We want to sell shore and boat anglers a fishing drone: a quadcopter with a camera that finds the fish, carries the bait out past casting range and drops it on command. It has to lift 1 kg of bait and lead. The line snatches, so the hook-up must hold and still let go at 30 N. Our existing bait clip ends in a ring of 2 mm wire, 20 mm across the outside, and that's what it has to take. Without bait it should stay up for 0.7 hours and weigh no more than 1.5 kg. The camera must look straight down, and keep the picture level when the aircraft leans up to 25 degrees forwards or sideways.

It lives in salt spray, rain and wet sand. People will change the battery on a rocking boat, so no tools for that. The whole thing, battery in, goes into the hard case we already buy, which has 510 x 400 x 140 mm of room inside. Something on it may fold, as long as it needs no tools. Video comes off on a microSD card or through a normal USB-C cable.

We'd build 10,000 a year, and I want it to leave the factory at under 250 dollars. As you know we're a plastics moulder with a bench assembly line. Our biggest press takes a part of about 480 x 400 mm, and long thin walls under 1 mm don't fill reliably. The bench people can screw, plug and balance, but I have nobody to trim or hand-finish parts, so they need to come out ready to fit.

# The design

**What has to be lifted, and what has to fit the case**

I start with a mass budget of 1,250 g. My running sum of the parts is nearer 1,340 g, so I size the rotors for that. With 1 kg of bait each rotor carries 2.34 x 9.81 / 4 = 5.7 N in hover. I want about twice that in hand for gusts and climbing, so 11.4 N a rotor is the load case for motors and arms.

Big slow rotors give the flight time, but the case is 510 x 400 mm. Take rotors 292 mm across on motors 306 mm apart fore and aft and 396 mm across. With fixed blades the aircraft is about 592 mm long with the blades turned fore and aft, or 688 mm wide with them turned across. Something must fold.

Folding arms are the obvious answer. They need four hinges and four locks, and three motor wires flexing in each hinge, all paid for out of 250 dollars. Folding only the blades is enough. Each blade swings 90 degrees on its own pivot, and with the hubs turned across and the blades folded inward the aircraft takes at most 437 x 343 x 123 mm. The frame stays rigid.

The motors stand in a wide rectangle because the body lies between them. A square of the same 500 mm diagonal leaves about 2 mm between blade tips and nose, seen from above; the rectangle leaves about 20 mm. Fore and aft the tips pass about 10 mm apart, since the axes lean 5 degrees inward and stand about 301 mm apart at blade height. Rotors of 305 mm would overlap.

**Two shells instead of a frame**

Carbon tubes with a cover would be light, but they mean cutting, bonding and finishing by hand. I make the airframe as two PC-ABS mouldings that meet at a seam 64 mm above the feet. Each has its half of the arms and pods; the upper one adds the motor seats and battery well, the lower one the nose, belly and legs. Each is about 433 x 343 mm in plan, so it fits the big press. Walls are 1.6 mm, with draft away from the seam.

At full thrust an arm's root sees about 11.4 N x 0.18 m = 2 N m. Taken as a box of 24 x 36 mm with 1.6 mm walls, its section modulus is about 1,800 mm³, which gives a little over 1 MPa. Rounded corners and a screwed seam cost some of that, but flight loads are small. Hard landings decide, and they need a test.

Nineteen thread-forming screws close the shells, all from below, so no screw well faces the rain. A tongue on the lower shell stands in a rebate of the upper one.

**Rotors**

The motors drive directly; a gearbox would add salt-prone parts. At 380 rpm/V a motor gives 0.025 N m per ampere. Hover with bait takes 0.10 N m at 5,400 rpm, against 0.125 N m rated. Full thrust takes 7,600 rpm and 0.10 x (7,600 / 5,400)² = 0.198 N m, too near the 0.2 N m peak at 8 A to count on. On a pack run down to 18 V the motor can't pass 380 x 18 = 6,840 rpm, so thrust falls to 9.2 N a rotor at best.

The wound stators, magnet rings, bearings, wave springs, clips and screws are catalogue parts. We mould the hubs and blades, and the other metal parts come from outside to our drawings. Turning the motor base from bar would put about three quarters of the metal into chips, 40,000 times a year, so base and bell cap are die cast in A380 and machined only at the fits and threads. The steel ring round the magnets is turned from 430 stainless tube. The shaft is turned and ground 420 stainless, 3.99 mm in 4 mm bearings, so it slides in by hand and a wave spring can preload the rings.

A blade weighs about 6.6 g with its centre 62 mm from the axis. At 7,600 rpm (796 rad/s) it pulls 0.0066 x 0.062 x 796² = 260 N. The root has 35 mm² beside its pivot hole, so the mean stress is 7 MPa. The hole's edge sees several times that at every burst of full thrust, so its fatigue life has to be worked out and spin-tested. The trailing edge can't be drawn out thin on our presses. The section is still 1.15 mm thick at 1.2 mm from the edge and closes there in a bevel to 0.4 mm, which costs some efficiency.

**Letting go at 30 N**

A hook on the servo's own crank is the cheapest release. At the crank's 5.7 mm radius, 30 N asks for 0.17 N m, twice the servo's rated 0.08. So a 3 mm pin of 316 stainless crosses a slot in the belly, rests in both cheeks, and carries the ring. The frame takes the load: 30 N over a 5 mm span bends the pin at 30 x 5 / 4 / 2.65 = 14 MPa, of about 200 at yield. The servo only overcomes friction. I allow 10 N, a third of the load, or 10 x 5.7 = 57 N mm against 80. Dry steel at 0.5 and nylon cheeks at 0.35 would make it 25.5 N or 145 N mm, within the 200 peak. The pin travels 8 mm and ends about 0.9 mm clear of the slot. The slot is 22 mm long and 5 mm wide, for the 20 mm ring, and stands midway between the rotors.

**A steady picture, and a cool one**

Hover turns the rotors at about 67 Hz empty and 90 Hz loaded. A camera bolted to the shell would shake with them, so the gimbal hangs from a stamped plate on four silicone loops. I estimate its modes at 15 to 40 Hz, to be tested. Three small direct-drive motors give 25 degrees of pan each way, 35 of roll each way, and tilt from 90 down to 30 up. Fork and camera weigh about 15 g; even 10 mm off the roll axis that is 1.5 mN m against 3 rated. The motors have 3.2 mm bores, and the leads run through them, near the axes, where they twist instead of bend. A finger on the arm stops roll at 40 degrees, before the leads suffer.

The video unit makes 4 W inside the hull. Blowing outside air through the hull would salt the boards. A finned casting roofs a separate duct in the belly instead, with a 25 mm blower in it.

**Power and service**

Six 4 Ah cells give 22.2 x 4 = 89 Wh. The pack drops in from above, so the aircraft stands on its feet while you change it, and two sprung catches let go when you squeeze the flanks. The well has a drain pipe straight through the hull, and a silicone gasket surrounds the plug.

One board carries the four motor controllers and the 5 V supply, another the flight controller, the gimbal drivers, the USB-C port and the card slot. A tethered TPU cover shuts both openings. Three motor wires run through each arm, held in moulded combs while the shell is turned over.

Assembly goes downward into the lower shell: release, servo, belly sensor, cooler, boards, antennas, and the gimbal's plate on its dampers. The gimbal comes up into its bay from below. The motors go into the upper shell, the leads are plugged, the shells are screwed together, and the propellers come last. Two screws free a hub with both its blades.

**Check against the brief**

- Payload 1 kg: met on torque, 0.10 against 0.125 N m in hover. If thicker cells bring the aircraft to 1.5 kg, it takes 0.10 x 2.5 / 2.34 = 0.107 N m. Twice that, 0.214, is over the 0.2 peak, and at 18 V 9.2 N is only 1.5 times hover. The twofold reserve is missed, and needs bigger motors with more rpm/V, and controllers and a battery plug rated for their current.
- Past casting range: with bait, 120 x (2.34 / 1.25)^1.5 = 307 W gives 89 / 307 = 0.29 h. Radio range and seeing fish through glare are to be tested.
- Hold and release at 30 N: the pin and servo sums pass for friction up to a third of the load; a wet, sandy pin is to be tested.
- 20 mm ring: met, 22 mm slot, with 3 mm above the pin for the 2 mm wire.
- 0.7 hours: missed at my running sum of the parts, and still to be tested. At 1,250 g I reckon 120 W, so 89 / 120 = 0.74 h to a flat pack. At 1,340 g it is about 133 W and 0.67 h, a miss. So before release the cells must grow thicker, and the battery lid higher with them, since boards and motor wires hem in the well. How far has to be worked out with some charge left for landing, because they add weight towards the 1.5 kg. If the cells took all of the last 160 g, going from 384 to 544 g, they would hold 89 x 544 / 384 = 126 Wh. At 120 x (1.5 / 1.25)^1.5 = 158 W that is 0.80 h, so after 0.7 h an eighth is left at most.
- 1.5 kg: to be checked with the thicker cells and bigger motors. With the present ones I estimate 1.25 to 1.34 kg, so cells, lid and motors together must add no more than 160 g.
- Camera: met on angles, 90 degrees down, and for leans of 25, 30 up and 35 each way in roll. At full forward lean the front blades may show in the picture's upper corners; to be tested, and cropped if so.
- Case: met, 437 x 343 x 123 mm in 510 x 400 x 140. The battery lid stands 108 mm high, so it has 32 mm to rise in.
- Battery without tools: met, two catches squeezed by hand. Wet gloves are to be tested.
- microSD: met, by a push-push holder that reaches through the wall.
- USB-C: met on size, and to be tested with the largest plugs. Their body is 12.35 x 6.5 mm, and the board can shift about 0.15 mm on its screws. A mouth of 12.6 x 6.8 would leave only 0.125 mm each side, so it is 13.2 x 7.4 and leaves a little over 0.4.
- Press: met, 433 x 343 mm of about 480 x 400.
- Thin walls and trimming: to be tested. The blades' bevel goes down to 0.4 mm and the seam's edges to 0.7 mm, each over 1.2 mm at most. The gates must be placed to shear off in the mould.
- Salt, rain and sand: to be tested. The hull has vents and drains, so the boards rely on varnish and the castings on paint, and the belly duct can draw in sand, so it may need a mesh.
- 250 dollars: not costed; a priced parts list must come before the tooling. The rigid frame, the two large mouldings and the cast motor parts serve it.
- 10,000 a year: the moulds and dies suit it; bench time for 75 screws isn't worked out. The motors, camera and pack also need gluing, soldering or welding, which the bench must learn or we buy in.

Like any quadcopter it can't fly on three rotors, and falling it could badly hurt someone. The instructions must therefore forbid flying it over people, with or without bait. The hazard stays open: where it will be sold, and under which rules, has still to be asked.

The thicker cells, the higher battery lid and the bigger motors aren't in the model yet.

design.py (build123d, millimetres) builds the pieces and their assembly, and ends with product, the parts list, where each made piece names the folder of its shop programs. Its other words: bodies: what moves as one, the first standing still; joins: how the copies of a body hold; joints: a tree, each at 0 in the pose drawn; stops: copies that meet at the end of a range; loops: pins that close a linkage; springs: their two ends; cables: drawn only; order: each copy with the way it comes from, and how far; show: about six seconds of the product at work; carries: the load of its use; yearly: how many are made in a year; spec: the ratings, loads, sizes and flows of such a product; drives: what moves each axis; tools: tool points with their payload; balances: it walks, flies, swims or balances. Part 1 of 3:

FILE: design.py
import math
from functools import cache

from build123d import *


# ---------------------------------------------------------------- airframe
# The nose points to -x and the aircraft's left side is -y.
UP, DOWN = 1, -1
FRONT, REAR = -1, 1
LEFT, RIGHT = -1, 1
CORNERS = [(FRONT, LEFT), (FRONT, RIGHT), (REAR, LEFT), (REAR, RIGHT)]
MOTOR_X, MOTOR_Y = 153, 198
MOTOR_LEAN = 5  # each rotor axis leans toward the middle, about y
SEAM_Z = 64
WALL = 1.6
LIP_IN, LIP_H, LIP_PLAY, LIP_START = 0.8, 1, 0.1, -140  # the lower shell's tongue, in a rebate of the upper shell from behind the face
LEAN = {UP: 0.035, DOWN: 0.06}  # how the flanks lean in from the seam

# x, half width at the seam, top, belly, fullness of the shoulder
FUSELAGE = [
    (-156, 30.5, 79, 24.5, 4.2),
    (-125, 33, 88.5, 24, 4.6),
    (-95, 36.5, 96.5, 24.5, 5.2),
    (-66, 40, 102.5, 25.5, 5.4),
    (-30, 42.5, 106.6, 26.5, 4.6),
    (10, 42.5, 108.2, 27, 4.4),
    (50, 41.5, 107.1, 27, 5.3),
    (88, 37, 104.6, 27, 6.8),
]
BELLY_FULLNESS = 7
TAIL_DEPTH, TAIL_NARROWING = 20, 16
TAIL_DROP = {UP: 7, DOWN: 8}
TAIL_LEAN = {UP: 0.08, DOWN: 0.14}
FACE_X, FACE_RAKE, FACE_R, CHIN_R, CHIN_Z = -146.7, 14, 250, 16, 25.5  # FACE_X is at the seam

ARM_SWEEP = {FRONT: 29, REAR: 33}
ARM_HALF = (9, 12)  # at the pod, at the root
ARM_HEIGHT = {(FRONT, UP): (15, 16.5), (REAR, UP): (15.8, 16.5), (FRONT, DOWN): (10, 19.5), (REAR, DOWN): (9, 19.5)}
ARM_FULLNESS = 2.7
ROOT_BLEND = (42, 13)  # along the arm, sideways
ROOT_RISE = {(FRONT, UP): 11.5, (REAR, UP): 15, (FRONT, DOWN): 5, (REAR, DOWN): 4}
POD_BLEND = (14, 4.5)
POD_RISE = {(FRONT, UP): 3, (REAR, UP): 7, (FRONT, DOWN): 1.2, (REAR, DOWN): 0.5}
BLEND_SINK = 0.25

POD_R, POD_RIM_R, POD_FOOT_R = 18.4, 17.4, 17.4
POD_TOP = {FRONT: 83, REAR: 89}
POD_BOTTOM = {FRONT: 52, REAR: 53.5}
LEG_TOP_R, LEG_FOOT_R = 11.6, 7.4

MIN = (Align.CENTER, Align.CENTER, Align.MIN)
MAX = (Align.CENTER, Align.CENTER, Align.MAX)


def sin(degrees):
    return math.sin(math.radians(degrees))


def cos(degrees):
    return math.cos(math.radians(degrees))


def tan(degrees):
    return math.tan(math.radians(degrees))


def between(rows, x):
    """The row at x, on fair curves through the given rows."""
    k = max(0, min(sum(r[0] <= x for r in rows) - 1, len(rows) - 2))
    a, b, before, after = rows[k], rows[k + 1], rows[max(k - 1, 0)], rows[min(k + 2, len(rows) - 1)]
    step = b[0] - a[0]
    t = (x - a[0]) / step
    return [
        (1 + 2 * t) * (1 - t) ** 2 * a[i] + t * t * (3 - 2 * t) * b[i]
        + step * t * (1 - t) * ((1 - t) * (b[i] - before[i]) / (b[0] - before[0]) - t * (after[i] - a[i]) / (after[0] - a[0]))
        for i in range(1, len(a))
    ]


def arch(half, high, across, upward, lean, count):
    """Points (sideways, above the seam) of a half section with drafted sides; it starts and ends a step past the seam."""
    points = []
    for k in range(-1, count + 2):
        c, s, r = cos(180 * k / count), sin(180 * k / count), 1
        if 0 < k < count:
            for _ in range(40):
                r /= ((r * abs(c)) ** across + (r * s) ** upward) ** (1 / max(across, upward))
        else:
            c = math.copysign(1, c)
        points.append(((half - lean * high * r * s) * r * c, high * r * s))
    return points


def curve(points):
    return Edge.make_spline([Vector(p) for p in points], parameters=list(range(len(points))))


def hoop(points):
    """A spline through the points, closed by a straight line."""
    return Wire([curve(points), Edge.make_line(points[-1], points[0])])


def row(count, pitch):
    return [pitch * (k - (count - 1) / 2) for k in range(count)]


def block(x0, x1, y0, y1, z0, z1):
    (x0, x1), (y0, y1), (z0, z1) = sorted((x0, x1)), sorted((y0, y1)), sorted((z0, z1))
    return Solid.make_box(x1 - x0, y1 - y0, z1 - z0, Plane(origin=(x0, y0, z0)))


def fuselage_row(x, side, wall):
    half, top, belly, shoulder = between(FUSELAGE, x)
    if side == UP:
        return half - wall, top - SEAM_Z - 1.03 * wall, 2, shoulder
    return half - wall, SEAM_Z - belly - wall, BELLY_FULLNESS, BELLY_FULLNESS


def flank(x, z, wall=0):
    """Half the fuselage's width at x and z."""
    return flank_at(x, abs(z - SEAM_Z), UP if z > SEAM_Z else DOWN, wall)


def flank_at(x, rise, side, wall):
    half, high, across, upward = fuselage_row(x, side, wall)
    return (half - LEAN[side] * rise) * (1 - max(rise / high, 0) ** upward) ** (1 / across)


@cache
def fuselage(side, wall=0):
    """The upper or lower fuselage, or the room in it, reaching a little past the seam and the face."""
    nose, tail, hoops = FUSELAGE[0][0], FUSELAGE[-1][0], []
    for k in range(21):
        x = tail - (tail - nose) * (0.6 * (1 - k / 20) + 0.4 * (1 - k / 20) ** 2)
        hoops.append(hoop([(x, y, SEAM_Z + side * h) for y, h in arch(*fuselage_row(x, side, wall), LEAN[side], 24)]))
    for turn in (16, 32, 46, 59, 71, 82):
        half, high, across, upward = fuselage_row(tail, side, wall)
        half -= (TAIL_NARROWING - wall) * (1 - cos(turn)) + 3 * sin(turn)
        high -= (TAIL_DROP[side] - wall) * (1 - cos(turn)) + (side == UP) * 2 * sin(turn)
        section = arch(half, high, across, upward, LEAN[side], 24)
        hoops.append(hoop([(tail + sin(turn) * (TAIL_DEPTH - wall - TAIL_LEAN[side] * h), y, SEAM_Z + side * h) for y, h in section]))
    return Solid.make_loft(hoops)


def on_arm(end, hand, along, across, z):
    """A point of an arm: along it from the leg toward the fuselage, and across it toward the nose or tail."""
    s, c = sin(ARM_SWEEP[end]), cos(ARM_SWEEP[end])
    return Vector(end * (MOTOR_X - along * s + across * c), hand * (MOTOR_Y - along * c - across * s), z)


def pod_radius(end, side, rise):
    if side == UP:
        return POD_R - (POD_R - POD_RIM_R) * rise / (POD_TOP[end] - SEAM_Z)
    return POD_R - (POD_R - POD_FOOT_R) * rise / (SEAM_Z - POD_BOTTOM[end])


@cache
def arm(end, side, wall=0):
    """Half of a right arm. Its hoops wrap round the pod at one end and lie on the flank at the other, so that it flows into both."""
    def root(across, rise):
        along = 180
        for _ in range(12):
            p = on_arm(end, RIGHT, along, across, 0)
            along += (p.Y - flank_at(p.X, rise, side, wall)) / cos(ARM_SWEEP[end])
        return along

    def section(share, wider=0, higher=0):
        half, high = (a + (b - a) * share - wall for a, b in (ARM_HALF, ARM_HEIGHT[end, side]))
        return arch(half + wider, high + higher, ARM_FULLNESS, ARM_FULLNESS, 0.04, 12)

    length, at_pod, at_root = root(0, 0) - POD_R, [], []
    for t in (0, 0.2, 0.4, 0.6, 0.8, 1):
        away, flare = (POD_BLEND[0] + wall) * t * t, (1 - t) ** 2
        shape = section(away / length, POD_BLEND[1] * flare, POD_RISE[end, side] * flare * (0.5 if wall else 1))
        at_pod.append([on_arm(end, RIGHT, math.sqrt((pod_radius(end, side, h) - wall) ** 2 - v * v) + away - BLEND_SINK, v, SEAM_Z + side * h) for v, h in shape])
        away, flare = (ROOT_BLEND[0] + wall) * (1 - t) ** 2, t * t
        shape = section(1 - away / length, (ROOT_BLEND[1] + wall) * flare, (ROOT_RISE[end, side] + wall) * flare)
        at_root.append([on_arm(end, RIGHT, root(v, h) - away + BLEND_SINK, v, SEAM_Z + side * h) for v, h in shape])
    # flat ends, buried in the pod and the fuselage
    in_pod = [on_arm(end, RIGHT, 3, v, SEAM_Z + side * h) for v, h in section(0)]
    in_body = [Vector(p.X, 15, SEAM_Z + 0.8 * (p.Z - SEAM_Z)) for p in at_root[-1]]
    runs = [[in_pod, at_pod[0]], at_pod, [at_pod[-1], at_root[0]], at_root, [at_root[-1], in_body]]
    faces = [face for run in runs for face in Shell.make_loft([hoop(p) for p in run], ruled=len(run) == 2).faces()]
    return Solid(Shell([*faces, Face(hoop(in_pod)), Face(hoop(in_body))])).fix()


@cache
def pod(end, side, wall=0):
    """The motor pod above the seam, or the pod and its leg below it."""
    past = (pod_radius(end, side, -1 - wall) - wall, SEAM_Z - side * (1 + wall))
    with BuildPart() as part:
        with BuildSketch(Plane.XZ) as outline:
            if side == UP:
                top = POD_TOP[end] + 4
                Polygon((0, past[1]), past, (pod_radius(end, UP, top - SEAM_Z) - wall, top), (0, top), align=None)
            else:
                z = POD_BOTTOM[end] + wall
                Polygon((0, wall), (LEG_FOOT_R - wall, wall), (LEG_TOP_R - wall, z - 0.5), (POD_FOOT_R - wall, z), past, (0, past[1]), align=None)
                for x, radius in ((LEG_FOOT_R, 2 - wall), (LEG_TOP_R, 2.5 + wall), (POD_FOOT_R, 2 - wall)):
                    fillet(outline.vertices().sort_by(lambda v: abs(v.X - x + wall))[0], radius)
        revolve(axis=Axis.Z)
    return part.part


def toward_body(end, hand):
    """The direction of an arm from its leg, in degrees from +x."""
    return -hand * (90 + end * ARM_SWEEP[end])


def pod_place(end, hand):
    """The foot of a leg, with x pointing away from the arm."""
    return Location((end * MOTOR_X, hand * MOTOR_Y, 0), (0, 0, toward_body(end, hand) + 180))


def motor_place(end, hand):
    """The middle of the pod's rim, with z along the rotor's axis."""
    return Location((end * MOTOR_X, hand * MOTOR_Y, POD_TOP[end]), (0, -end * MOTOR_LEAN, 0))


def face_x(z, y=0):
    return FACE_X - (z - SEAM_Z) * tan(FACE_RAKE) + y * y / (2 * FACE_R)


@cache
def ahead_of_face(wall=0):
    """All that lies ahead of the raked, slightly bowed face and its round chin."""
    x = lambda z: face_x(z) + wall / cos(FACE_RAKE)
    low = CHIN_Z + wall
    with BuildPart() as part:
        with BuildSketch(Plane.XZ) as outline:
            Polygon((-175, 10), (-120, 10), (-120, low - 2), (x(low), low), (x(100), 100), (-175, 100), align=None)
            fillet(outline.vertices().sort_by_distance((x(low), low, 0))[0], CHIN_R - wall)
        revolve(axis=Axis((FACE_X + FACE_R, 0, 0), (0, 0, 1)), revolution_arc=24)
    return part.part.rotate(Axis((FACE_X + FACE_R, 0, 0), (0, 0, 1)), -12)


@cache
def hull(side, wall=0):
    """Fuselage, arms and pods of one shell as one solid."""
    with BuildPart() as part:
        add(fuselage(side, wall))
        for end in (FRONT, REAR):
            limb = arm(end, side, wall).fuse(pod(end, side, wall).moved(pod_place(end, RIGHT)))
            add([limb, limb.mirror(Plane.XZ)])
    return part.part


def lip_plate(play=0):
    """A plate with the tongue's outline, standing on the seam; with play it is the rebate."""
    with BuildPart() as part:
        plan = hull(DOWN, LIP_IN - play).split(Plane.XY.offset(SEAM_Z), keep=Keep.BOTTOM).faces().sort_by(Axis.Z)[-1]
        extrude(plan, amount=LIP_H + 2 * play, dir=(0, 0, 1))
        add(block(-170, LIP_START - 3 * play, -40, 40, 50, 70), mode=Mode.SUBTRACT)
    return part.part


# ---------------------------------------------------------------- rotors
# Heights are measured from the pod's rim, along the rotor's axis.
ROTOR_TURN = {FRONT: 27.5, REAR: -42}  # where the right-hand rotors stand; the left ones mirror them
SEAT_Z, SEAT_FLOOR = -7, 2
BASE_D, BASE_FLANGE = 27, 4
BASE_PCD = 19
TUBE_D, TUBE_SHOULDER_D, TUBE_TOP = 12, 13.6, 14.5
BEARING_BORE, BEARING_D, BEARING_W, BEARING_FLANGE = 4, 9, 4, (10.3, 1)  # F684ZZ
BALL_D, BALL_PCD = 1.6, 6.5
SHAFT_PLAY = 0.01  # the shaft is ground h6 under the bearings' bore: it slides in by hand, and the wave spring can shift the rings
SHAFT_D, SHAFT_END, SHAFT_TOP = BEARING_BORE - SHAFT_PLAY, -10, 25
CLIP_GROOVE_D, CLIP_T = 3.2, 0.6  # DIN 6799
STATOR_D, STATOR_Z, STATOR_H, SLOTS, POLES = 27, 4, 10, 12, 14
BELL_D, BELL_BORE, BELL_Z, BELL_TOP = 33, 30.6, 1, 18.5
MAGNET_T, MAGNET_H = 1.5, 12
CAP_TOP, CAP_WEB, CAP_SPIGOT, SPOKES = 21.5, 2, 2, 8
WAVE_D, WAVE_WALL, WAVE_H = 5.2, 0.5, 0.8  # a wave spring, 1.5 high when free, is centred on the inner ring by the shaft, takes up the stack's scatter and preloads the bearings with 4.6 N
WAVE_Z = TUBE_TOP + BEARING_FLANGE[1]
CAP_HUB_Z = WAVE_Z + WAVE_H
CAP_BORE, BEARING_SEAT, LEAD_IN = 3.96, 8.99, 0.3  # press fits on the shaft and the bearings
# Once bonded, each bell is balanced with epoxy putty to 0.3 g mm, and the blades are sorted by weight into pairs
SPIGOT_D, HUB_PILOT = BELL_BORE - 0.1, SHAFT_D + 0.05  # a bond line for the ring, and a close fit that centres the propeller
PIVOT_R, PAD_TOP, ROOT_T, ROOT_D, SLEEVE_D = 10, 23.5, 5, 12.6, 5.4
BLADE_PLAY = 0.2
BLADE_Z = PAD_TOP + (BLADE_PLAY + ROOT_T) / 2
BAR_Z, HUB_TOP, BAR_L, BAR_W = PAD_TOP + ROOT_T + BLADE_PLAY, 33, 32.5, 15
GUSSET_REACH, HUB_SINK, HUB_DIMPLE = 11, 2.2, 3
LOWER_BEARING_Z = SEAT_Z - BEARING_FLANGE[1]
CLIP_Z = LOWER_BEARING_Z - CLIP_T
BASE_HOLES = [(BASE_PCD / 2 * cos(a), BASE_PCD / 2 * sin(a)) for a in (45, 135, 225, 315)]

# from the pivot: leading edge y and z, trailing edge y and z, thickness
BLADE = [
    (1.5, 5.9, 0, -5.9, 0, 4.9),
    (8, 5.9, 0.3, -6, -0.2, 4.5),
    (14, 7.2, 1.3, -9, -1.7, 3.7),
    (23, 9, 2.3, -16, -5.5, 2.9),
    (34, 10, 2.6, -20.5, -7.7, 2.5),
    (50, 10, 2.5, -19, -6.5, 2.2),
    (80, 8.6, 2, -15, -4.1, 1.8),
    (110, 6, 1.3, -11, -1.8, 1.55),
    (128, 3, 0.7, -8.8, -0.6, 1.35),
    (136, -1.5, 0.2, -7.8, -0.2, 1.2),
]
BLADE_CAMBER, NECK_L = 0.04, 12  # along the neck the full section of the root runs out into the aerofoil
BLADE_CORE, BLADE_EDGE, BEVEL_W = 1.15, 0.4, 1.2  # polycarbonate fills no wall under 1 mm, so the aerofoil closes in a short bevel


def post(x, y, z0, z1, d, draft=0.5):
    """A round post or core pin: d across at z0, growing by its draft toward z1."""
    grown = d / 2 + abs(z1 - z0) * tan(draft)
    plane = Plane((x, y, z0), x_dir=(1, 0, 0), z_dir=(0, 0, z1 - z0))
    return Solid.make_cone(d / 2, grown, abs(z1 - z0), plane) if draft else Solid.make_cylinder(d / 2, abs(z1 - z0), plane)


def rod(a, b, d):
    a, b = Vector(a), Vector(b)
    return Solid.make_cylinder(d / 2, (b - a).length, Plane(a, z_dir=b - a))


def pad(x0, x1, y0, y1, z0, z1, radius=0, draft=0.5):
    """A block with the given outline at z0 that grows by its draft toward z1; a negative draft shrinks it."""
    with BuildPart() as part:
        for z, grow in ((z0, 0), (z1, abs(z1 - z0) * tan(draft))):
            with BuildSketch(Plane(((x0 + x1) / 2, (y0 + y1) / 2, z))):
                size = abs(x1 - x0) + 2 * grow, abs(y1 - y0) + 2 * grow
                RectangleRounded(*size, radius + grow) if radius else Rectangle(*size)
        loft(ruled=True)
    return part.part


def turned(*profile):
    """A solid of revolution about z from (radius, z) corners."""
    with BuildPart() as part:
        with BuildSketch(Plane.XZ):
            Polygon(*profile, align=None)
        revolve(axis=Axis.Z)
    return part.part


def make_motor_base(stock=0):
    """Die casting; with stock, as it leaves the die."""
    top = SEAT_Z + BASE_FLANGE
    bore, tube = BEARING_SEAT / 2, TUBE_D / 2 - 0.02
    if stock:
        tip = [(tube + stock + 0.3, STATOR_Z + stock), (tube + stock, TUBE_TOP), (bore - stock, TUBE_TOP), (bore - stock - 0.3, STATOR_Z), (bore - stock, SEAT_Z + LEAD_IN + stock)]
    else:
        tip = [(tube, STATOR_Z), (tube, TUBE_TOP - 0.4), (tube - 0.4, TUBE_TOP), (bore + LEAD_IN, TUBE_TOP), (bore, TUBE_TOP - LEAD_IN), (bore, SEAT_Z + LEAD_IN)]
    shoulder = TUBE_SHOULDER_D / 2
    with BuildPart() as part:
        add(turned((BASE_D / 2, SEAT_Z), (BASE_D / 2 - 0.2, top), (shoulder + 1.1, top), (shoulder + 0.3, top + 0.8), (shoulder, STATOR_Z + stock), *tip, (bore + LEAD_IN, SEAT_Z)))
        add(pad(10, 15, -3, 3, SEAT_Z - 1, top + 1, 1, 3), mode=Mode.SUBTRACT)  # way for the phase wires
        if not stock:
            with Locations(*[(x, y, top) for x, y in BASE_HOLES]):
                Hole(2.5 / 2)
    return part.part


def make_stator():
    """Twelve laminated teeth with their coils."""
    with BuildPart() as part:
        with BuildSketch(Plane.XY.offset(STATOR_Z)):
            Circle(STATOR_D / 2)
            Circle(STATOR_D / 2 - 0.9, mode=Mode.SUBTRACT)
            with PolarLocations(STATOR_D / 2, SLOTS, 180 / SLOTS):
                Rectangle(3, 1.4, mode=Mode.SUBTRACT)
            with PolarLocations(10, SLOTS):
                Rectangle(6, 1.8)
            Circle(7.6)
            Circle(TUBE_D / 2, mode=Mode.SUBTRACT)
        extrude(amount=STATOR_H)
        with BuildSketch(Plane((8, 0, STATOR_Z + STATOR_H / 2), z_dir=(1, 0, 0), x_dir=(0, 1, 0))):
            RectangleRounded(3.9, STATOR_H + 3, 1.4)
        coil = extrude(amount=4.2, mode=Mode.PRIVATE)
        with PolarLocations(0, SLOTS):
            add(coil)
    return part.part


def make_magnet_ring():
    outer = BELL_BORE / 2 - 0.03
    with BuildPart() as part:
        with BuildSketch(Plane.XY.offset(STATOR_Z + (STATOR_H - MAGNET_H) / 2)):
            Circle(outer)
            Circle(outer - MAGNET_T, mode=Mode.SUBTRACT)
            with PolarLocations(outer - MAGNET_T, POLES):
                Rectangle(2, 0.8, mode=Mode.SUBTRACT)
        extrude(amount=MAGNET_H)
    return part.part


def make_flux_ring():
    with BuildPart() as part:
        with BuildSketch(Plane.XY.offset(BELL_Z)):
            Circle(BELL_D / 2)
            Circle(BELL_BORE / 2, mode=Mode.SUBTRACT)
        extrude(amount=BELL_TOP - BELL_Z)
        chamfer(part.edges().filter_by(GeomType.CIRCLE).group_by(Axis.Z)[-1], 0.3)
    return part.part


def make_bell_cap(stock=0):
    """Spoked top of the bell, die cast; with stock, as it leaves the die."""
    rim, spigot, under = BELL_D / 2, SPIGOT_D / 2 + stock, CAP_TOP - CAP_WEB
    low, seat = BELL_TOP - CAP_SPIGOT, BELL_TOP - stock
    with BuildPart() as part:
        add(turned((0, CAP_HUB_Z), (4, CAP_HUB_Z), (4.3, under), (12.9, under), (13.6, low), (spigot, low),
                   (spigot, seat), (rim, seat), (rim, BELL_TOP + 0.9), (rim - 2.6, CAP_TOP), (0, CAP_TOP)))
        with BuildSketch(Plane.XY.offset(CAP_HUB_Z)) as windows:
            Circle(rim + 1)
            Circle(8, mode=Mode.SUBTRACT)
            with PolarLocations(rim / 2 + 1, SPOKES):
                Rectangle(rim + 2, 3.6, mode=Mode.SUBTRACT)
            fillet(windows.vertices(), 0.7)
        vents = extrude(amount=8, mode=Mode.PRIVATE)
        add(vents - turned((13, low - 2), (spigot, low - 2), (spigot, BELL_TOP), (13, BELL_TOP)), mode=Mode.SUBTRACT)
        for x in (-PIVOT_R, PIVOT_R):
            add(post(x, 0, PAD_TOP, BELL_TOP, 9.4, 3))
        if not stock:
            with Locations(Plane((0, 0, CAP_HUB_Z), z_dir=(0, 0, -1))):
                CounterSinkHole(CAP_BORE / 2, CAP_BORE / 2 + LEAD_IN, counter_sink_angle=90)
            with Locations((-PIVOT_R, 0, PAD_TOP), (PIVOT_R, 0, PAD_TOP)):
                Hole(3 / 2)
    return part.part


def make_motor_shaft():
    with BuildPart() as part:
        with Locations((0, 0, SHAFT_END)):
            Cylinder(SHAFT_D / 2, SHAFT_TOP - SHAFT_END, align=MIN)
        chamfer(part.edges().filter_by(GeomType.CIRCLE), 0.3)
        with BuildSketch(Plane.XY.offset(LOWER_BEARING_Z)):
            Circle(SHAFT_D)
            Circle(CLIP_GROOVE_D / 2, mode=Mode.SUBTRACT)
        extrude(amount=-CLIP_T - 0.05, mode=Mode.SUBTRACT)
    return part.part


def make_bearing_outer():
    """Flange on z = 0."""
    flange, lip = BEARING_FLANGE[0] / 2, BEARING_FLANGE[1]
    with BuildPart() as part:
        add(turned((2.9, 0.3), (3.8, 0.3), (3.8, 0), (flange, 0), (flange, lip), (BEARING_D / 2, lip), (BEARING_D / 2, BEARING_W - 0.2),
                   (BEARING_D / 2 - 0.2, BEARING_W), (3.8, BEARING_W), (3.8, BEARING_W - 0.3), (2.9, BEARING_W - 0.3)))
        with Locations((0, 0, BEARING_W / 2)):
            Torus(BALL_PCD / 2, BALL_D / 2)
    return part.part


def make_bearing_inner():
    with BuildPart() as part:
        add(turned((BEARING_BORE / 2, 0), (2.87, 0), (2.87, BEARING_W), (BEARING_BORE / 2, BEARING_W)))
        with Locations((0, 0, BEARING_W / 2)):
            Torus(BALL_PCD / 2, BALL_D / 2 + 0.03, mode=Mode.SUBTRACT)  # raceway
    return part.part


def make_wave_spring():
    with BuildPart() as part:
        Cylinder(WAVE_D / 2, WAVE_H, align=MIN)
        Hole(WAVE_D / 2 - WAVE_WALL)
    return part.part


def make_clip():
    with BuildPart() as part:
        with BuildSketch():
            Circle(3.5)
            Circle(CLIP_GROOVE_D / 2, mode=Mode.SUBTRACT)
            Polygon((0, 1.3), (1.4, 1.35), (4, 2), (4, -2), (1.4, -1.35), (0, -1.3), align=None, mode=Mode.SUBTRACT)
        extrude(amount=CLIP_T)
    return part.part


def make_hub():
    with BuildPart() as part:
        with BuildSketch(Plane.XY.offset(BAR_Z)):
            SlotOverall(BAR_L, BAR_W)
        extrude(amount=HUB_TOP - BAR_Z, taper=2)
        fillet(part.edges().group_by(Axis.Z)[-1], 0.8)
        add(pad(-3.4, 3.4, -7, 7, CAP_TOP, BAR_Z, 0.6, 1))  # column, which also stops the blades
        for x in (-2.7, 2.7):
            with BuildPart(mode=Mode.PRIVATE) as gusset:
                with BuildSketch(Plane.YZ.offset(x)):
                    Polygon((-GUSSET_REACH, CAP_TOP), (GUSSET_REACH, CAP_TOP), (GUSSET_REACH, CAP_TOP + 1), (BAR_W / 2, BAR_Z), (-BAR_W / 2, BAR_Z), (-GUSSET_REACH, CAP_TOP + 1), align=None)
                extrude(amount=1, both=True)
            add(gusset.part & pad(x - 0.5, x + 0.5, -12, 12, CAP_TOP, BAR_Z, draft=0.6))
        add([post(x, 0, PAD_TOP, BAR_Z, SLEEVE_D, 0) for x in (-PIVOT_R, PIVOT_R)])
        r = HUB_PILOT / 2
        add(turned((0, CAP_TOP), (r + LEAD_IN, CAP_TOP), (r, CAP_TOP + LEAD_IN), (r, SHAFT_TOP), (r - 0.2, SHAFT_TOP + 0.6), (r - 0.3, HUB_TOP - 1.8), (0, HUB_TOP - 1.8)), mode=Mode.SUBTRACT)  # pilot on the shaft
        add(post(0, 0, HUB_TOP - 0.3, HUB_TOP + 1, HUB_DIMPLE, 10), mode=Mode.SUBTRACT)
        add([post(0, y, BAR_Z, CAP_TOP, 2.2) for y in (-4.6, 4.6)], mode=Mode.SUBTRACT)
        with Locations((-PIVOT_R, 0, HUB_TOP), (PIVOT_R, 0, HUB_TOP)):
            CounterBoreHole(3.2 / 2, 6.2 / 2, HUB_SINK)
    return part.part


def blade_stations():
    return [BLADE[0][0], 4, 6.5, 9, 12.5, 16.5, 21, 26, 32, 39, 47, 56, 66, 77, 88, 99, 109, 118, 125, 130, 133.5, BLADE[-1][0]]


def camber_line(x):
    """Ten points from the round nose to the bevel, and one on the trailing edge, each with the blade's thickness there."""
    lead_y, lead_z, trail_y, trail_z, thick = between(BLADE, x)
    chord, neck = lead_y - trail_y, math.exp(-(x / NECK_L) ** 2)
    crown = BLADE_CAMBER * chord * min((x - BLADE[0][0]) / 20, 1) ** 2
    nose = lambda s: (BLADE_CORE - BLADE_EDGE) * s ** 0.15
    aerofoil = [(s * (1 - BEVEL_W / chord), BLADE_EDGE + nose(s) + (thick - BLADE_CORE) * 2.6 * math.sqrt(s) * (1 - s)) for s in ((k / 9) ** 2 for k in range(10))]
    return [(Vector(x, lead_y - t * chord, lead_z + t * (trail_z - lead_z) + 4 * crown * t * (1 - t)), h + (0.95 * thick - h) * neck) for t, h in [*aerofoil, (1, BLADE_EDGE)]]


def make_blade():
    """Turns anticlockwise, seen from above; the pivot is the origin."""
    with BuildPart() as part:
        for x in blade_stations():
            back, belly = ([p + Vector(0, 0, way * t / 2) for p, t in camber_line(x)] for way in (1, -1))
            bevel = Wire.make_polygon([*back[-2:], *belly[:-3:-1]], close=False).edges()
            add(Face(Wire([curve(back[:-1]), *bevel, curve(belly[-2::-1]), Edge.make_line(belly[0], back[0])])))
        loft()
        Cylinder(ROOT_D / 2, ROOT_T)
        Hole((SLEEVE_D + BLADE_PLAY) / 2)
    return part.part


def make_blade_ccw():
    return make_blade()


def make_blade_cw():
    with BuildPart() as part:
        add(mirror(make_blade(), Plane.XZ, mode=Mode.PRIVATE))
    return part.part


def rotor_place(end, hand):
    return motor_place(end, hand) * Rot(0, 0, hand * ROTOR_TURN[end])


def blade_place(end, hand, k):
    return rotor_place(end, hand) * Rot(0, 0, 180 * k) * Pos(PIVOT_R, 0, BLADE_Z)


def notch_turn(end, hand):
    """The wire notch in the motor's base stands 45 degrees off the arm."""
    return toward_body(end, hand) - 45 * end * hand


def base_place(end, hand):
    return motor_place(end, hand) * Rot(0, 0, notch_turn(end, hand))


# ---------------------------------------------------------------- layout inside the fuselage
SCREW_D, SHORT_SCREW, LONG_SCREW, PILOT_D, CLEAR_D, BOSS_D = 2.2, 6.5, 9.5, 1.8, 2.5, 4.5  # thread-forming screws
WELL_D, TOWER_D, SPIGOT_H, CLAMP_T = 4.6, 7.2, 1, 1.5
GLUE_PLAY = 0.2  # across a moulded seat that is bonded
POD_SCREW_R = 13.7
ARM_SCREWS = {FRONT: [(92, 0), (164, 8.5)], REAR: [(93, 0), (187, -10)]}  # along and across the arm
ARM_RIBS = (40, 66, 116, 140)
PHASE_D, PHASE_LEVEL, PHASE_ACROSS = 1.5, SEAM_Z + 2.8, -3.4  # 20 AWG thin-wall wires, one above the other in each arm
WELL_COMBS, WELL_LEVEL, WELL_LANE = (-15, 12), SEAM_Z - 4.2, 35.8  # where the front motors' wires pass the battery well
PLUG_WAY = 7.4  # a slot in each motor seat that passes the motor's Micro-Fit plug, 9.9 x 7
TAIL_SCREW, NOSE_SCREW = (96, 12, 84), (-84, 0, 78)  # x, y and the joint's height

BAY_HALF, BAY_REAR, BAY_TOP, BAY_ARCH = 24.2, -78, 61.3, 2
EYE_Y, EYE_Z, EYE_D = 21.7, 68.5, 10.5
GIMBAL = Vector(-128, 0, 42.5)  # where the three axes meet
DAMPERS = [(x, y) for x in (-129, -92) for y in (-15.5, 15.5)]
DAMPER_HOLE, DAMPER_H = 3.6, 6.5
LOOP_L, LOOP_W, LOOP_T, LOOP_TURN = 9, 4, 1, 45  # 0.19 N/mm upright and 0.08 sideways put the gimbal's modes at 15 to 40 Hz; the rotors hover at 67 to 90 Hz
PAN_RANGE, ROLL_RANGE, TILT_RANGE = 25, 35, (-90, 30)

PORT_X, PORT_Z, PORT_FLOOR, PORT_BACK = (-41, -7.4), (37.7, 49.5), 38.9, 37.6
USB_X, CARD_X, CARD_TAB = -14.5, -30.6, 16.2  # the card's push-push holder reaches through the wall on a tab of the board
PEG_X, PEG_Z, PEG_D = -34, 39.5, 2.4  # holds the front end of the port's cover
TETHER_X, TETHER_HOLE, TETHER_PULL = -12.5, 2, 10  # keeps the open cover on the aircraft
VENT_X, VENT_Z, VENT_HOLE, VENT_PITCH, VENT_SIZE, VENT_FLOOR = 6.5, 49.5, 1, 2.1, (7, 13.6), 41.1
GRILLE_SLOT, GRILLE_PITCH = 1.6, 4
GRILLES = [(-70, -54, 5), (-32, -18.5, 5), (42, 54, 7), (74, 86, 7)]  # from x, to x, slots: the duct's inlet and outlet, and two under the power board
FOOT_DRAIN_R, FOOT_DRAIN_D = 4.7, 1.3

FLIGHT_Z, FLIGHT_T, FLIGHT_X, FLIGHT_HALF = 42.4, 1.2, (-74, -8), 30
FLIGHT_HOLES = [(-69, -25), (-69, 25), (-43, -25), (-13, 25)]
POWER_Z, POWER_T, POWER_X, POWER_HALF, POWER_TAB = 39, 1.6, (35.5, 91), 30, (15, 2)  # the tab's corner
POWER_HOLES = [(x, y) for x in (40, 86) for y in (-25.5, 25.5)] + [(19, -26.5)]
SPREADER_Z, SPREADER_T, SPREADER_X, SPREADER_SIZE = 34.5, 1.5, -45, (61, 38)  # roofs a duct in the belly, so that cooling air stays out of the hull
SPREADER_HOLES = [(SPREADER_X + x, y) for x in (-25, 25) for y in (-15.3, 15.3)]
DUCT_END, DUCT_HALF, DUCT_WALL = -17, 12.8, 1.2
FINS, FIN_PITCH, FIN_X, FIN_H = 7, 3.4, (-47, -19.5), 5.3  # with the blower, 4 W warm the video unit by about 33 K
BLOWER_X, BLOWER_SIZE, BLOWER_T, BLOWER_LEAD_Y = -61.5, 25, 5, -9
FLOW_X, FLOW_Z, FLOW_LENSES = 64, 34.2, [(-4.5, 7), (4.5, 5)]  # y and diameter
FLOW_HOLES = [(FLOW_X, y) for y in (-13, 13)]
GNSS_X, GNSS_Z, GNSS_SIZE = 76, 95, 31
GNSS_HOLES = [(GNSS_X, y) for y in (-17.5, 17.5)]
ANTENNA_D, ANTENNA_L = 5, 45

PIN_D, PIN_Z, PIN_TRAVEL, PIN_TIP, PIN_EYE, BORE_END = 3, 33.5, 8, -4.5, 13.5, -5.2  # the release
HOOK_X, HOOK_Y, HOOK_Z = (-13, 13), (-6.5, 4.5), (26.2, 40)  # its slot takes rings of up to 20 mm
HOOK_HOLES, HOOK_EAR_Z = [(-7, 9.5), (7, -11.5)], 34.2
LINK_L, LINK_D, LINK_BEND = 8, 1.5, 2.25
CRANK_R = PIN_TRAVEL / 2 / sin(45)
SERVO_Y, SERVO_Z, SERVO_X = PIN_EYE + LINK_L + PIN_TRAVEL / 2, PIN_Z + PIN_TRAVEL / 2, (11.2, 28.2)
SERVO_HOLES, SERVO_LUG_Z = [(20, 5), (33.8, 18)], 35

# the seam between battery lid and shell: x, z, corner radius
BATTERY_SEAM = [(-69, 118, 0), (-66, 99, 8), (-63, 91.8, 3), (-27, 95.8, 4), (-21.5, 74.5, 4), (19, 74.5, 6), (22, 95.3, 1), (51, 95.3, 3), (55, 118, 0)]
SEAM_GAP = 0.25
PACK_X, PACK_HALF, PACK_WALL, PACK_Z, PACK_JOINT = (-58, 46), 29.3, 1.2, 50.2, 78
WELL_DRAFT, SUMP, RAIL_Y, RAILS = 4, 1.4, 18, [(-53, -25), (15, 43)]  # the pack stands on rails, clear of any water in its well
GUIDE_X, GUIDE_TOP, GUIDE_PLAY = (-45, 33), 68, 0.15  # ribs in the well lead the pack onto its plug, and hold it sideways
WELL_FLOOR = PACK_Z - SUMP
WELL_DRAIN, PIPE_BORE, DRAIN = (3.5, -26, 2.5), 4.8, (-9, -13, 4.5)  # the well drains through a pipe to the outside, the hull through its belly: x, y and diameter
PLUG_X, PLUG_SIZE, PLUG_HOLE, BLADE_PITCH = 40, (7, 26), 1.9, 4
PLUG_PINS = row(6, BLADE_PITCH)
CATCH_X, CATCH_Z, CATCH_SIZE, CATCH_OUT = -4, 84, (20, 9), 44.2
GRIP_LINES, GRIP_PITCH, GRIP_L = 3, 1.5, 9
CATCH_FACE, CATCH_T, CATCH_TRAVEL, BARB_OUT = 38.6, 1.5, 2.2, 40.3
TONGUE_Z, TONGUE_W, TONGUE_TIP, CATCH_PLAY = 76.3, 8, 31.8, 0.1  # the catch's tongue slides in a trough of the tub, so that the button cannot rock
SILL_Z = min(z for _, z, _ in BATTERY_SEAM) - WALL


def shell_screws():
    """x, y and the height of the joint for each screw that closes the shells."""
    spots = [NOSE_SCREW, TAIL_SCREW, (TAIL_SCREW[0], -TAIL_SCREW[1], TAIL_SCREW[2])]
    for end, hand in CORNERS:
        places = ARM_SCREWS[end] + [(-POD_SCREW_R * cos(45), way * POD_SCREW_R * sin(45)) for way in (-1, 1)]
        spots += [tuple(on_arm(end, hand, along, across, SEAM_Z - SPIGOT_H)) for along, across in places]
    return spots


def root_ties(half, z0, z1):
    """Webs between the front arms' walls and the screw bosses beside them."""
    along, across = ARM_SCREWS[FRONT][1]
    tie = pad(along - half, along + half, -across, -across - 7, z0, z1).moved(pod_place(FRONT, RIGHT) * Rot(0, 0, 180))
    return [tie, tie.mirror(Plane.XZ)]


def side_of_seam(side):
    return block(-220, 220, -270, 270, SEAM_Z, SEAM_Z + side * 90)


def along_y(corners, y0, y1):
    """A side-view outline (x, z, corner radius) drawn out across the aircraft."""
    with BuildPart() as part:
        with BuildSketch(Plane.XZ.offset(-y0)) as outline:
            Polygon(*[c[:2] for c in corners], align=None)
            for x, z, radius in corners:
                if radius:
                    fillet(outline.vertices().sort_by_distance((x, z, 0))[0], radius)
        extrude(amount=y1 - y0, dir=(0, 1, 0))
    return part.part


def side_window(x, z, size, radius, y0, y1):
    """A rounded rectangle about x and z, drawn out from y0 to y1."""
    with BuildPart() as part:
        with BuildSketch(Plane((x, y0, z), x_dir=(1, 0, 0), z_dir=(0, y1 - y0, 0))):
            RectangleRounded(*size, radius)
        extrude(amount=abs(y1 - y0))
    return part.part


def battery_outline(gap=0):
    with BuildPart() as part:
        face = along_y(BATTERY_SEAM, -50, 50).faces().sort_by(Axis.Y)[0]
        extrude(Face(face.outer_wire().offset_2d(-gap)) if gap else face, amount=100, dir=(0, 1, 0))
    return part.part


def pack_box(grow, z, draft=1):
    """The pack's outline at its joint, carried up or down to z."""
    return pad(PACK_X[0] - grow, PACK_X[1] + grow, -PACK_HALF - grow, PACK_HALF + grow, PACK_JOINT, z, 2 + grow, draft)


def pack_guides():
    """Two ribs on each wall of the well; they follow the pack's own draft, and run out into the wall at the top."""
    top, low, grow = GUIDE_TOP + 7, WELL_FLOOR - 1, GUIDE_PLAY - (PACK_JOINT - GUIDE_TOP) * tan(1)
    funnel = pad(PACK_X[0] - grow, PACK_X[1] + grow, -PACK_HALF - grow, PACK_HALF + grow, GUIDE_TOP, top + 1, 2, 18)
    ribs = [pad(x - 0.5, x + 0.5, -35, 35, top, low) for x in GUIDE_X] + [pad(PACK_X[0] - 5, PACK_X[1] + 5, y - 0.5, y + 0.5, top, low) for y in (-RAIL_Y, RAIL_Y)]
    return [piece for rib in ribs for piece in rib.cut(pack_box(GUIDE_PLAY, low - 1, -1), funnel).solids()]


def battery_well(wall=0):
    """The pocket that takes the pack, with the stepped seat of its lid."""
    grow, floor = wall - 0.1, WELL_FLOOR - wall
    pocket = pad(PACK_X[0] - grow, PACK_X[1] + grow, -PACK_HALF - grow, PACK_HALF + grow, floor, 112, 2 + grow, WELL_DRAFT)
    if not wall:
        pocket = pocket.cut(*pack_guides(), *[pad(*span, y - 0.6, y + 0.6, PACK_Z, floor - 1, 0, 5) for span in RAILS for y in (-RAIL_Y, RAIL_Y)])
    return battery_outline(-wall).fuse(pocket)


def plug_outline(grow, z0, z1, draft=0):
    return pad(PLUG_X - PLUG_SIZE[0] / 2 - grow, PLUG_X + PLUG_SIZE[0] / 2 + grow, -PLUG_SIZE[1] / 2 - grow, PLUG_SIZE[1] / 2 + grow, z0, z1, 1 + grow, draft)


def pilot(x, y, mouth, floor):
    """The cored hole for a thread-forming screw."""
    return post(x, y, mouth + math.copysign(0.5, mouth - floor), floor, PILOT_D, -0.55)


def height_of(solid, x, y):
    return max(point.Z for point, _ in solid.find_intersection_points(Axis((x, y, 0), (0, 0, 1))))


def groove(solid, *plan, width=1, depth=0.5, rise=3):
    """A styling line on top of the solid, through the given points in plan."""
    line, steps, sections = Edge.make_spline([Vector(p) for p in plan]), 4 * len(plan), []
    for k in range(steps + 1):
        p, across = line @ (k / steps), Vector(0, 0, 1).cross(line % (k / steps)) * width / 2
        p += Vector(0, 0, height_of(solid, p.X, p.Y) - depth)
        up = Vector(0, 0, rise)
        sections.append(Wire.make_polygon([p - across * 0.7, p + across * 0.7, p + across * 1.5 + up, p - across * 1.5 + up]))
    return Solid.make_loft(sections)


def shoulder_facets(x0, x1):
    """What is shaved off both shoulders to leave a flat band."""
    sections = []
    for x in (x0, (x0 + x1) / 2, x1):
        low, high = (Vector(x, flank(x, z) - FACET_SINK, z) for z in FACET_Z)
        low, high = low + (low - high) * 0.5, high + (high - low) * 0.5
        sections.append(Wire.make_polygon([low, high, high + (0, 3, 3), low + (0, 3, 3)]))
    right = Solid.make_loft(sections)
    return [right, right.mirror(Plane.XZ)]


# ---------------------------------------------------------------- upper shell
FACET_Z, FACET_SINK, LID_FACET, TAIL_FACET = (90.5, 94.5), 0.15, (-16, 23), (66, 94)  # a flat band above each catch, and again behind each rear arm
ARM_LINES = {FRONT: (156, 173), REAR: (168, 186)}  # two fine lines on each shoulder
FLANK_LINES = [[(-44, 40.4), (-36, 39.7), (-26, 38.2)], [(64, 35.6), (76, 34.6), (86, 33.2), (93, 29.4), (97, 24.5)]]  # creases on the flanks, as shallow ledges
STUD_PLACE, STUD_D, STUD_H = 37, 3, 0.6  # a low stud on each arm, from the leg


@cache
def upper_outside():
    """The skin with its wells for the motors and the battery, standing on the seam's plane."""
    with BuildPart() as part:
        add(hull(UP))
        tools = []
        for end, hand in CORNERS:
            place, (start, stop) = motor_place(end, hand), ARM_LINES[end]
            well = post(end * MOTOR_X, hand * MOTOR_Y, SEAM_Z, POD_TOP[end] + 5, 2 * (POD_RIM_R - WALL) - 0.7, 1) & post(0, 0, SEAT_Z, 10, 50, 0).moved(place)
            tools += [well.fuse(post(0, 0, 0, 12, 44, 0).moved(place))]
            tools += [groove(hull(UP), on_arm(end, hand, start, v, 0), on_arm(end, hand, stop, v, 0)) for v in (-2, 3.5)]
        tools += [groove(hull(UP), *[(x, hand * y) for x, y in line], width=0.8, rise=9) for line in FLANK_LINES for hand in (LEFT, RIGHT)]
        add(tools, mode=Mode.SUBTRACT)
        add(shoulder_facets(*TAIL_FACET), mode=Mode.SUBTRACT)
        for p in (on_arm(*corner, STUD_PLACE, 0, 0) for corner in CORNERS):
            top = height_of(hull(UP), p.X, p.Y)
            add(post(p.X, p.Y, top + STUD_H, top - 0.8, STUD_D, 15))
        add(side_of_seam(DOWN))
        add(battery_well(), mode=Mode.SUBTRACT)
    return part.part


def comb(x, y0, y1, lane, level):
    """A rib across y that hangs from above, with a slot that grips three motor wires about that level."""
    slot = pad(x - 2, x + 2, lane - PHASE_D / 2 + 0.05, lane + PHASE_D / 2 - 0.05, level + 2.5, level - 4)
    return pad(x - 0.5, x + 0.5, y0, y1, level - 2.7, SEAM_Z + 10) - slot

def wire_combs():
    """They keep the motors' wires in the upper shell while it is turned over and closed."""
    in_arms = [comb(along, lane - 2.1, lane + 2.1, lane, PHASE_LEVEL).moved(pod_place(end, hand) * Rot(0, 0, 180))
               for end, hand in CORNERS for lane in [PHASE_ACROSS * end * hand] for along in (ARM_RIBS[0], ARM_RIBS[-1])]
    return in_arms + [comb(x, hand * (PACK_HALF + 1.8), hand * (WELL_LANE + 2.1), hand * WELL_LANE, WELL_LEVEL) for x in WELL_COMBS for hand in (LEFT, RIGHT)]


@cache
def upper_room():
    with BuildPart() as part:
        add(hull(UP, WALL))
        add(side_of_seam(DOWN))
        add(lip_plate(LIP_PLAY))
        add([post(end * MOTOR_X, hand * MOTOR_Y, SEAM_Z, 100, 2 * POD_RIM_R, 0.8) & post(0, 0, SEAT_Z - SEAT_FLOOR, 25, 50, 0).moved(motor_place(end, hand))
             for end, hand in CORNERS], mode=Mode.SUBTRACT)  # motor seats
        bosses = shell_screws() + [(x, y, GNSS_Z) for x, y in GNSS_HOLES]
        add([post(x, y, z, 112, BOSS_D) for x, y, z in bosses], mode=Mode.SUBTRACT)
        add(battery_well(WALL), mode=Mode.SUBTRACT)
        add([pad(POD_SCREW_R, POD_R, -1.5, 1.5, SEAM_Z + 1.5, 84).moved(pod_place(*corner) * Rot(0, 0, turn)) for corner in CORNERS for turn in (-45, 45)], mode=Mode.SUBTRACT)
        add(root_ties(1.5, SEAM_Z + 1.5, 90), mode=Mode.SUBTRACT)
        add([pad(along - 0.5, along + 0.5, -14, 14, SEAM_Z + 9, 84).moved(pod_place(end, hand) * Rot(0, 0, 180))
             for end, hand in CORNERS for along in ARM_RIBS], mode=Mode.SUBTRACT)
        add(wire_combs(), mode=Mode.SUBTRACT)
        add(post(*WELL_DRAIN[:2], WELL_FLOOR - WALL - 3, WELL_FLOOR - 1, PIPE_BORE - 0.4), mode=Mode.SUBTRACT)  # the drain's spout
        floors = [POD_TOP[FRONT if x < 0 else REAR] + SEAT_Z - 3 if abs(y) > MOTOR_Y else height_of(hull(UP, WALL), x, y) - 0.6 for x, y, _ in bosses]
        add([pilot(x, y, z, min(floor, z + 16)) for (x, y, z), floor in zip(bosses, floors)])
    return part.part


@cache
def upper_openings():
    """The battery well's drain, windows for the plug and the catches, and in each motor seat the pilot, the screw holes and the way for the wires and their plug."""
    inner = CATCH_FACE - CATCH_T - CATCH_TRAVEL - 0.3
    under = WELL_FLOOR - WALL - 0.5
    openings = [plug_outline(0.4, under, PACK_Z + 1, 1), post(*WELL_DRAIN[:2], under - 3, PACK_Z, WELL_DRAIN[2], 0.6)]
    openings += [pad(CATCH_X - 5.4, CATCH_X + 5.4, hand * inner, hand * (CATCH_FACE + 0.2), SILL_Z - 0.5, SILL_Z + 3) for hand in (LEFT, RIGHT)]
    for corner in CORNERS:
        spot = lambda x, y: (base_place(*corner) * Pos(x, y, SEAT_Z - SEAT_FLOOR / 2)).position
        for (x, y), d in [((0, 0), BEARING_FLANGE[0] + 0.5), *[(hole, 2.9) for hole in BASE_HOLES]]:
            p = spot(x, y)
            openings.append(post(p.X, p.Y, p.Z - 1.8, p.Z + 1.8, d))
        way = pad(-7.3, 7.3, -PLUG_WAY / 2, PLUG_WAY / 2, -2, 2, 3)
        openings.append(way.moved(Location(spot(7.3, 0), (0, 0, notch_turn(*corner)))))
    return openings


def make_upper_shell():
    with BuildPart() as part:
        add(upper_outside())
        add(upper_room(), mode=Mode.SUBTRACT)
        add(upper_openings(), mode=Mode.SUBTRACT)
        add(ahead_of_face(), mode=Mode.SUBTRACT)
    return part.part


# ---------------------------------------------------------------- lower shell
def camera_bay(wall=0):
    half, top = BAY_HALF + wall, BAY_TOP + wall
    with BuildPart() as part:
        add(pad(-185, BAY_REAR + wall, -half, half, top, 15, 9 + wall, 0.7))
        fillet(part.edges().group_by(Axis.Z)[-1], 4.5 + wall)
        with BuildSketch(Plane.YZ.offset(-160)):
            with BuildLine():
                arc = ThreePointArc((-20.5, top - 0.3), (0, top + BAY_ARCH), (20.5, top - 0.3))
                Polyline(arc @ 1, (20, 55), (-20, 55), arc @ 0)
            make_face()
        extrude(amount=19 + wall)
    return part.part


def face_and_beyond(wall):
    """What lies ahead of the face, up to where the upper shell's brow closes round it."""
    with BuildPart() as part:
        add(fuselage(UP, WALL + 0.1))
        add(side_of_seam(DOWN))
        add(ahead_of_face(wall), mode=Mode.INTERSECT)
    return part.part


@cache
def lower_outside():
    """The skin with the camera's bay and the screws' wells, hanging from the seam's plane."""
    with BuildPart() as part:
        add(hull(DOWN))
        add(side_of_seam(UP))
        add(camera_bay(), mode=Mode.SUBTRACT)
        add([post(x, y, z - CLAMP_T, 20 if abs(y) < MOTOR_Y else 40, WELL_D) for x, y, z in shell_screws()], mode=Mode.SUBTRACT)
    return part.part


def lower_bosses():
    groups = (FLIGHT_HOLES, FLIGHT_Z), (POWER_HOLES, POWER_Z), (SPREADER_HOLES, SPREADER_Z), (FLOW_HOLES, FLOW_Z), (HOOK_HOLES, HOOK_EAR_Z), (SERVO_HOLES, SERVO_LUG_Z)
    return [(x, y, z) for holes, z in groups for x, y in holes]


def duct_walls():
    """A U behind the camera's bay, and a low wall under the blower's mouth that parts inlet from outlet."""
    start, mouth = BAY_REAR + WALL / 2, BLOWER_X + BLOWER_SIZE / 2
    with BuildPart() as part:
        add(pad(start - 5, DUCT_END + DUCT_WALL, -DUCT_HALF - DUCT_WALL, DUCT_HALF + DUCT_WALL, SPREADER_Z, 20, 1 + DUCT_WALL))
        add(pad(start - 9, DUCT_END, -DUCT_HALF, DUCT_HALF, SPREADER_Z, 19, 1, -0.5), mode=Mode.SUBTRACT)
        add(pad(mouth - DUCT_WALL, mouth, -DUCT_HALF - 0.5, DUCT_HALF + 0.5, SPREADER_Z - BLOWER_T - 0.15, 20))
    return part.part


@cache
def lower_room():
    with BuildPart() as part:
        add(hull(DOWN, WALL))
        add(side_of_seam(UP) - lip_plate())
        add(face_and_beyond(WALL), mode=Mode.SUBTRACT)
        add(camera_bay(WALL) & block(-148, 0, -40, 40, 0, 70), mode=Mode.SUBTRACT)
        add(along_y([(-150, 20, 0), (-100, 20, 0), (-104, 25, 0), (-120, 29.5, 0), (-150, 38, 0)], -35, 35), mode=Mode.SUBTRACT)  # the cheeks' tips are solid
        add([post(x, y, z + SPIGOT_H, 20 if abs(y) < MOTOR_Y else 45, TOWER_D) for x, y, z in shell_screws()], mode=Mode.SUBTRACT)
        add([pad(POD_SCREW_R, POD_R, -2.6, 2.6, SEAM_Z, 45).moved(pod_place(*corner) * Rot(0, 0, turn)) for corner in CORNERS for turn in (-45, 45)], mode=Mode.SUBTRACT)
        add(root_ties(2.6, SEAM_Z, 40), mode=Mode.SUBTRACT)
        add([pad(TAIL_SCREW[0], 110, y - 1.2, y + 1.2, SEAM_Z - 6, 20) for y in (-TAIL_SCREW[1], TAIL_SCREW[1])], mode=Mode.SUBTRACT)
        add([post(x, y, z, z + 2, BOSS_D + 0.3, 4) for x, y, z in shell_screws()])  # seats that locate the upper shell's bosses
        add([pad(along - 0.5, along + 0.5, -14, 14, SEAM_Z - 4, 40).moved(pod_place(*corner) * Rot(0, 0, 180)) for corner in CORNERS for along in ARM_RIBS], mode=Mode.SUBTRACT)
        add(duct_walls(), mode=Mode.SUBTRACT)
        add(post(*WELL_DRAIN[:2], WELL_FLOOR - WALL - 0.2, 20, PIPE_BORE + 2.4), mode=Mode.SUBTRACT)  # the well's drain pipe
        add([post(x, y, z, 20, BOSS_D) for x, y, z in lower_bosses()], mode=Mode.SUBTRACT)
        add([pilot(x, y, z, 28.3 + (abs(y) > 20)) for x, y, z in lower_bosses()])
        add(pad(PORT_X[0] - 1.5, PORT_X[1] + 1.5, -46, -PORT_BACK, PORT_Z[1] + 1.5, 20), mode=Mode.SUBTRACT)  # backs the port's recess
        for hand in (LEFT, RIGHT):  # sockets for the antennas
            x, y = FRONT * MOTOR_X, hand * MOTOR_Y
            add(post(x, y, 7, 0, ANTENNA_D + 2.4) - post(x, y, WALL, 8, ANTENNA_D + GLUE_PLAY), mode=Mode.SUBTRACT)
    return part.part


@cache
def lower_openings():
    """What passes through the lower shell along z."""
    with BuildPart() as swing:  # room for the pan arm
        with BuildSketch(Plane((GIMBAL.X, 0, BAY_TOP - 1))) as outline:
            edge = lambda along, way: (along * cos(PAN_RANGE) - 9 * sin(PAN_RANGE), way * (along * sin(PAN_RANGE) + 9 * cos(PAN_RANGE)))
            Polygon(edge(-6, -1), edge(23.5, -1), (28, -8), (28, 8), edge(23.5, 1), edge(-6, 1), align=None)
            fillet(outline.vertices(), 3)
        extrude(amount=WALL + 1.5)
    return [
        swing.part,
        pad(HOOK_X[0] - 0.2, HOOK_X[1] + 0.2, HOOK_Y[0] - 0.2, HOOK_Y[1] + 0.2, 29.5, 25, 1.7),
        *[post(x, y, BAY_TOP + WALL + 0.5, BAY_TOP - 1, DAMPER_HOLE, 0) for x, y in DAMPERS],
        *[post(x, y, z + 0.3, z - 2, CLEAR_D, 0) for x, y, z in shell_screws()],
        *[post(FLOW_X, y, 29.5, 25, d + 0.3) for y, d in FLOW_LENSES],
        *[pad(x0, x1, y - GRILLE_SLOT / 2, y + GRILLE_SLOT / 2, 29.3, 24, 0.6, 2) for x0, x1, count in GRILLES for y in row(count, GRILLE_PITCH)],
        post(*WELL_DRAIN[:2], WELL_FLOOR - WALL, 24, PIPE_BORE),
        *[post(FOOT_DRAIN_R, 0, WALL + 0.3, -1, FOOT_DRAIN_D, 1).moved(pod_place(*corner)) for corner in CORNERS],
    ]


def eye_holes():
    return [rod((-153, y, EYE_Z), (face_x(EYE_Z - 5, y) + 2.5, y, EYE_Z), EYE_D) for y in (-EYE_Y, EYE_Y)]


def port_recess(gap=0):
    size = PORT_X[1] - PORT_X[0] - 2 * gap, PORT_Z[1] - PORT_Z[0] - 2 * gap
    return side_window(sum(PORT_X) / 2, sum(PORT_Z) / 2, size, 2.5 - gap, -PORT_FLOOR, -46)


def usb_mouth(grow, y0, y1):
    return side_window(USB_X, FLIGHT_Z + FLIGHT_T + 1.65, (13.2 + grow, 7.4 + grow), 2.5 + grow / 2, y0, y1)  # clears a USB-C plug's body, 12.35 x 6.5


def card_slot(y0, y1):
    """Closes round the board's tab and the card's holder, so that no card can slip past them into the hull."""
    return side_window(CARD_X, FLIGHT_Z + 1.45, (CARD_TAB + 0.4, 3.3), 0.3, y0, y1)


def card_room():
    return side_window(CARD_X - 0.8, FLIGHT_Z + FLIGHT_T + 0.95, (12, 1.7), 0.4, -PORT_BACK, -PORT_FLOOR - 1.1)  # in the cover, for the end of a microSD card


def flank_openings(hand):
    """The perforated vent in its shallow recess, and on the left the recess with the USB-C mouth and the card slot."""
    holes = [(VENT_X + x, VENT_Z + z) for x, count in zip(row(3, 0.9 * VENT_PITCH), (6, 5, 6)) for z in row(count, VENT_PITCH)]
    recess = side_window(VENT_X, 0, VENT_SIZE, 0.6, hand * VENT_FLOOR, hand * 44).rotate(Axis((0, hand * VENT_FLOOR, 0), (1, 0, 0)), -hand * 4).moved(Pos(0, 0, VENT_Z))
    openings = [recess.fuse(*[rod((x, hand * 38.5, z), (x, hand * 43, z), VENT_HOLE) for x, z in holes])]
    if hand == LEFT:
        inner = 0.7 - PORT_BACK
        pegs = [rod((x, inner, PEG_Z), (x, -41, PEG_Z), d) for x, d in ((PEG_X, PEG_D), (TETHER_X, TETHER_HOLE))]
        openings.append(port_recess().fuse(usb_mouth(0, inner, -41), card_slot(inner, -41), *pegs))
    return openings


def make_lower_shell():
    with BuildPart() as part:
        add(lower_outside())
        add(ahead_of_face(), mode=Mode.SUBTRACT)
        add(lower_room(), mode=Mode.SUBTRACT)
        add([*lower_openings(), *eye_holes(), *flank_openings(LEFT), *flank_openings(RIGHT)], mode=Mode.SUBTRACT)
        add(post(*DRAIN[:2], 20, 31, DRAIN[2], 0), mode=Mode.SUBTRACT)
    return part.part


def make_port_cover():
    with BuildPart() as part:
        add(port_recess(0.2))
        add(fuselage(DOWN), mode=Mode.INTERSECT)
        add(card_room(), mode=Mode.SUBTRACT)
        add(side_window(PORT_X[0], PORT_Z[0], (6, 8.5), 1.2, -PORT_BACK, -46), mode=Mode.SUBTRACT)  # for a finger nail
        add(usb_mouth(0.3, -PORT_FLOOR, -PORT_BACK) - usb_mouth(-1.9, -PORT_FLOOR, -PORT_BACK))  # a lip that is squeezed into the mouth
        add(rod((PEG_X, -PORT_FLOOR, PEG_Z), (PEG_X, 1 - PORT_BACK, PEG_Z), PEG_D + 0.25))
        neck, barb = TETHER_HOLE / 2 - 0.1, TETHER_HOLE / 2 + 0.35
        length = PORT_FLOOR - PORT_BACK + TETHER_PULL + 0.1
        with Locations(Location((TETHER_X, -PORT_FLOOR, PEG_Z), (-90, 0, 0))):
            add(turned((0, 0), (neck, 0), (neck - 0.1, length), (barb, length), (barb, length + 0.5), (0.5, length + 2.5), (0, length + 2.5)))
    return part.part


# ---------------------------------------------------------------- battery
CELL_SIZE, CELL_X, CELLS = (88, 53, 6.7), -11, 6
CELL_Z = PACK_Z + PACK_WALL
BMS_Z, BMS_T, BMS_X, BMS_HALF = 97, 1, (-54, 43.5), 20  # leaves the cells an eighth of their height to swell into
BMS_HOLES = [(x, y) for x in (-36, 10) for y in (-16, 16)]  # for the lid's pegs, which hold the board down on the foam
FOAM_X, FOAM_SIZE, FOAM_T, FILM_T = -13, (74, 40), 6, 0.25
PROBE_Y, PROBE_Z, PROBE_SIZE = 5, CELL_Z + CELLS / 2 * CELL_SIZE[2], (1.6, 3.7, 4.2)  # the thermistor on the middle cells
BUTTON_X, BUTTON_D = -38.5, 11
BUTTON_FOOT_R, BUTTON_FOOT_H = 8, 2  # a collar in the lid seals on the foot
LAMP_X, LAMP_PITCH, LAMP_D = -50, 9.6, 2.4
LAMPS = row(4, LAMP_PITCH)
LID_VENTS, LID_VENT_Y, LID_VENT_SIZE, LID_SLOT = (-6, 15.5), 24.3, (18.5, 3.4), (-27, 2.4, 16)
LID_VENT_FLOOR = 101.3  # the slots are blind, and let no water into the case
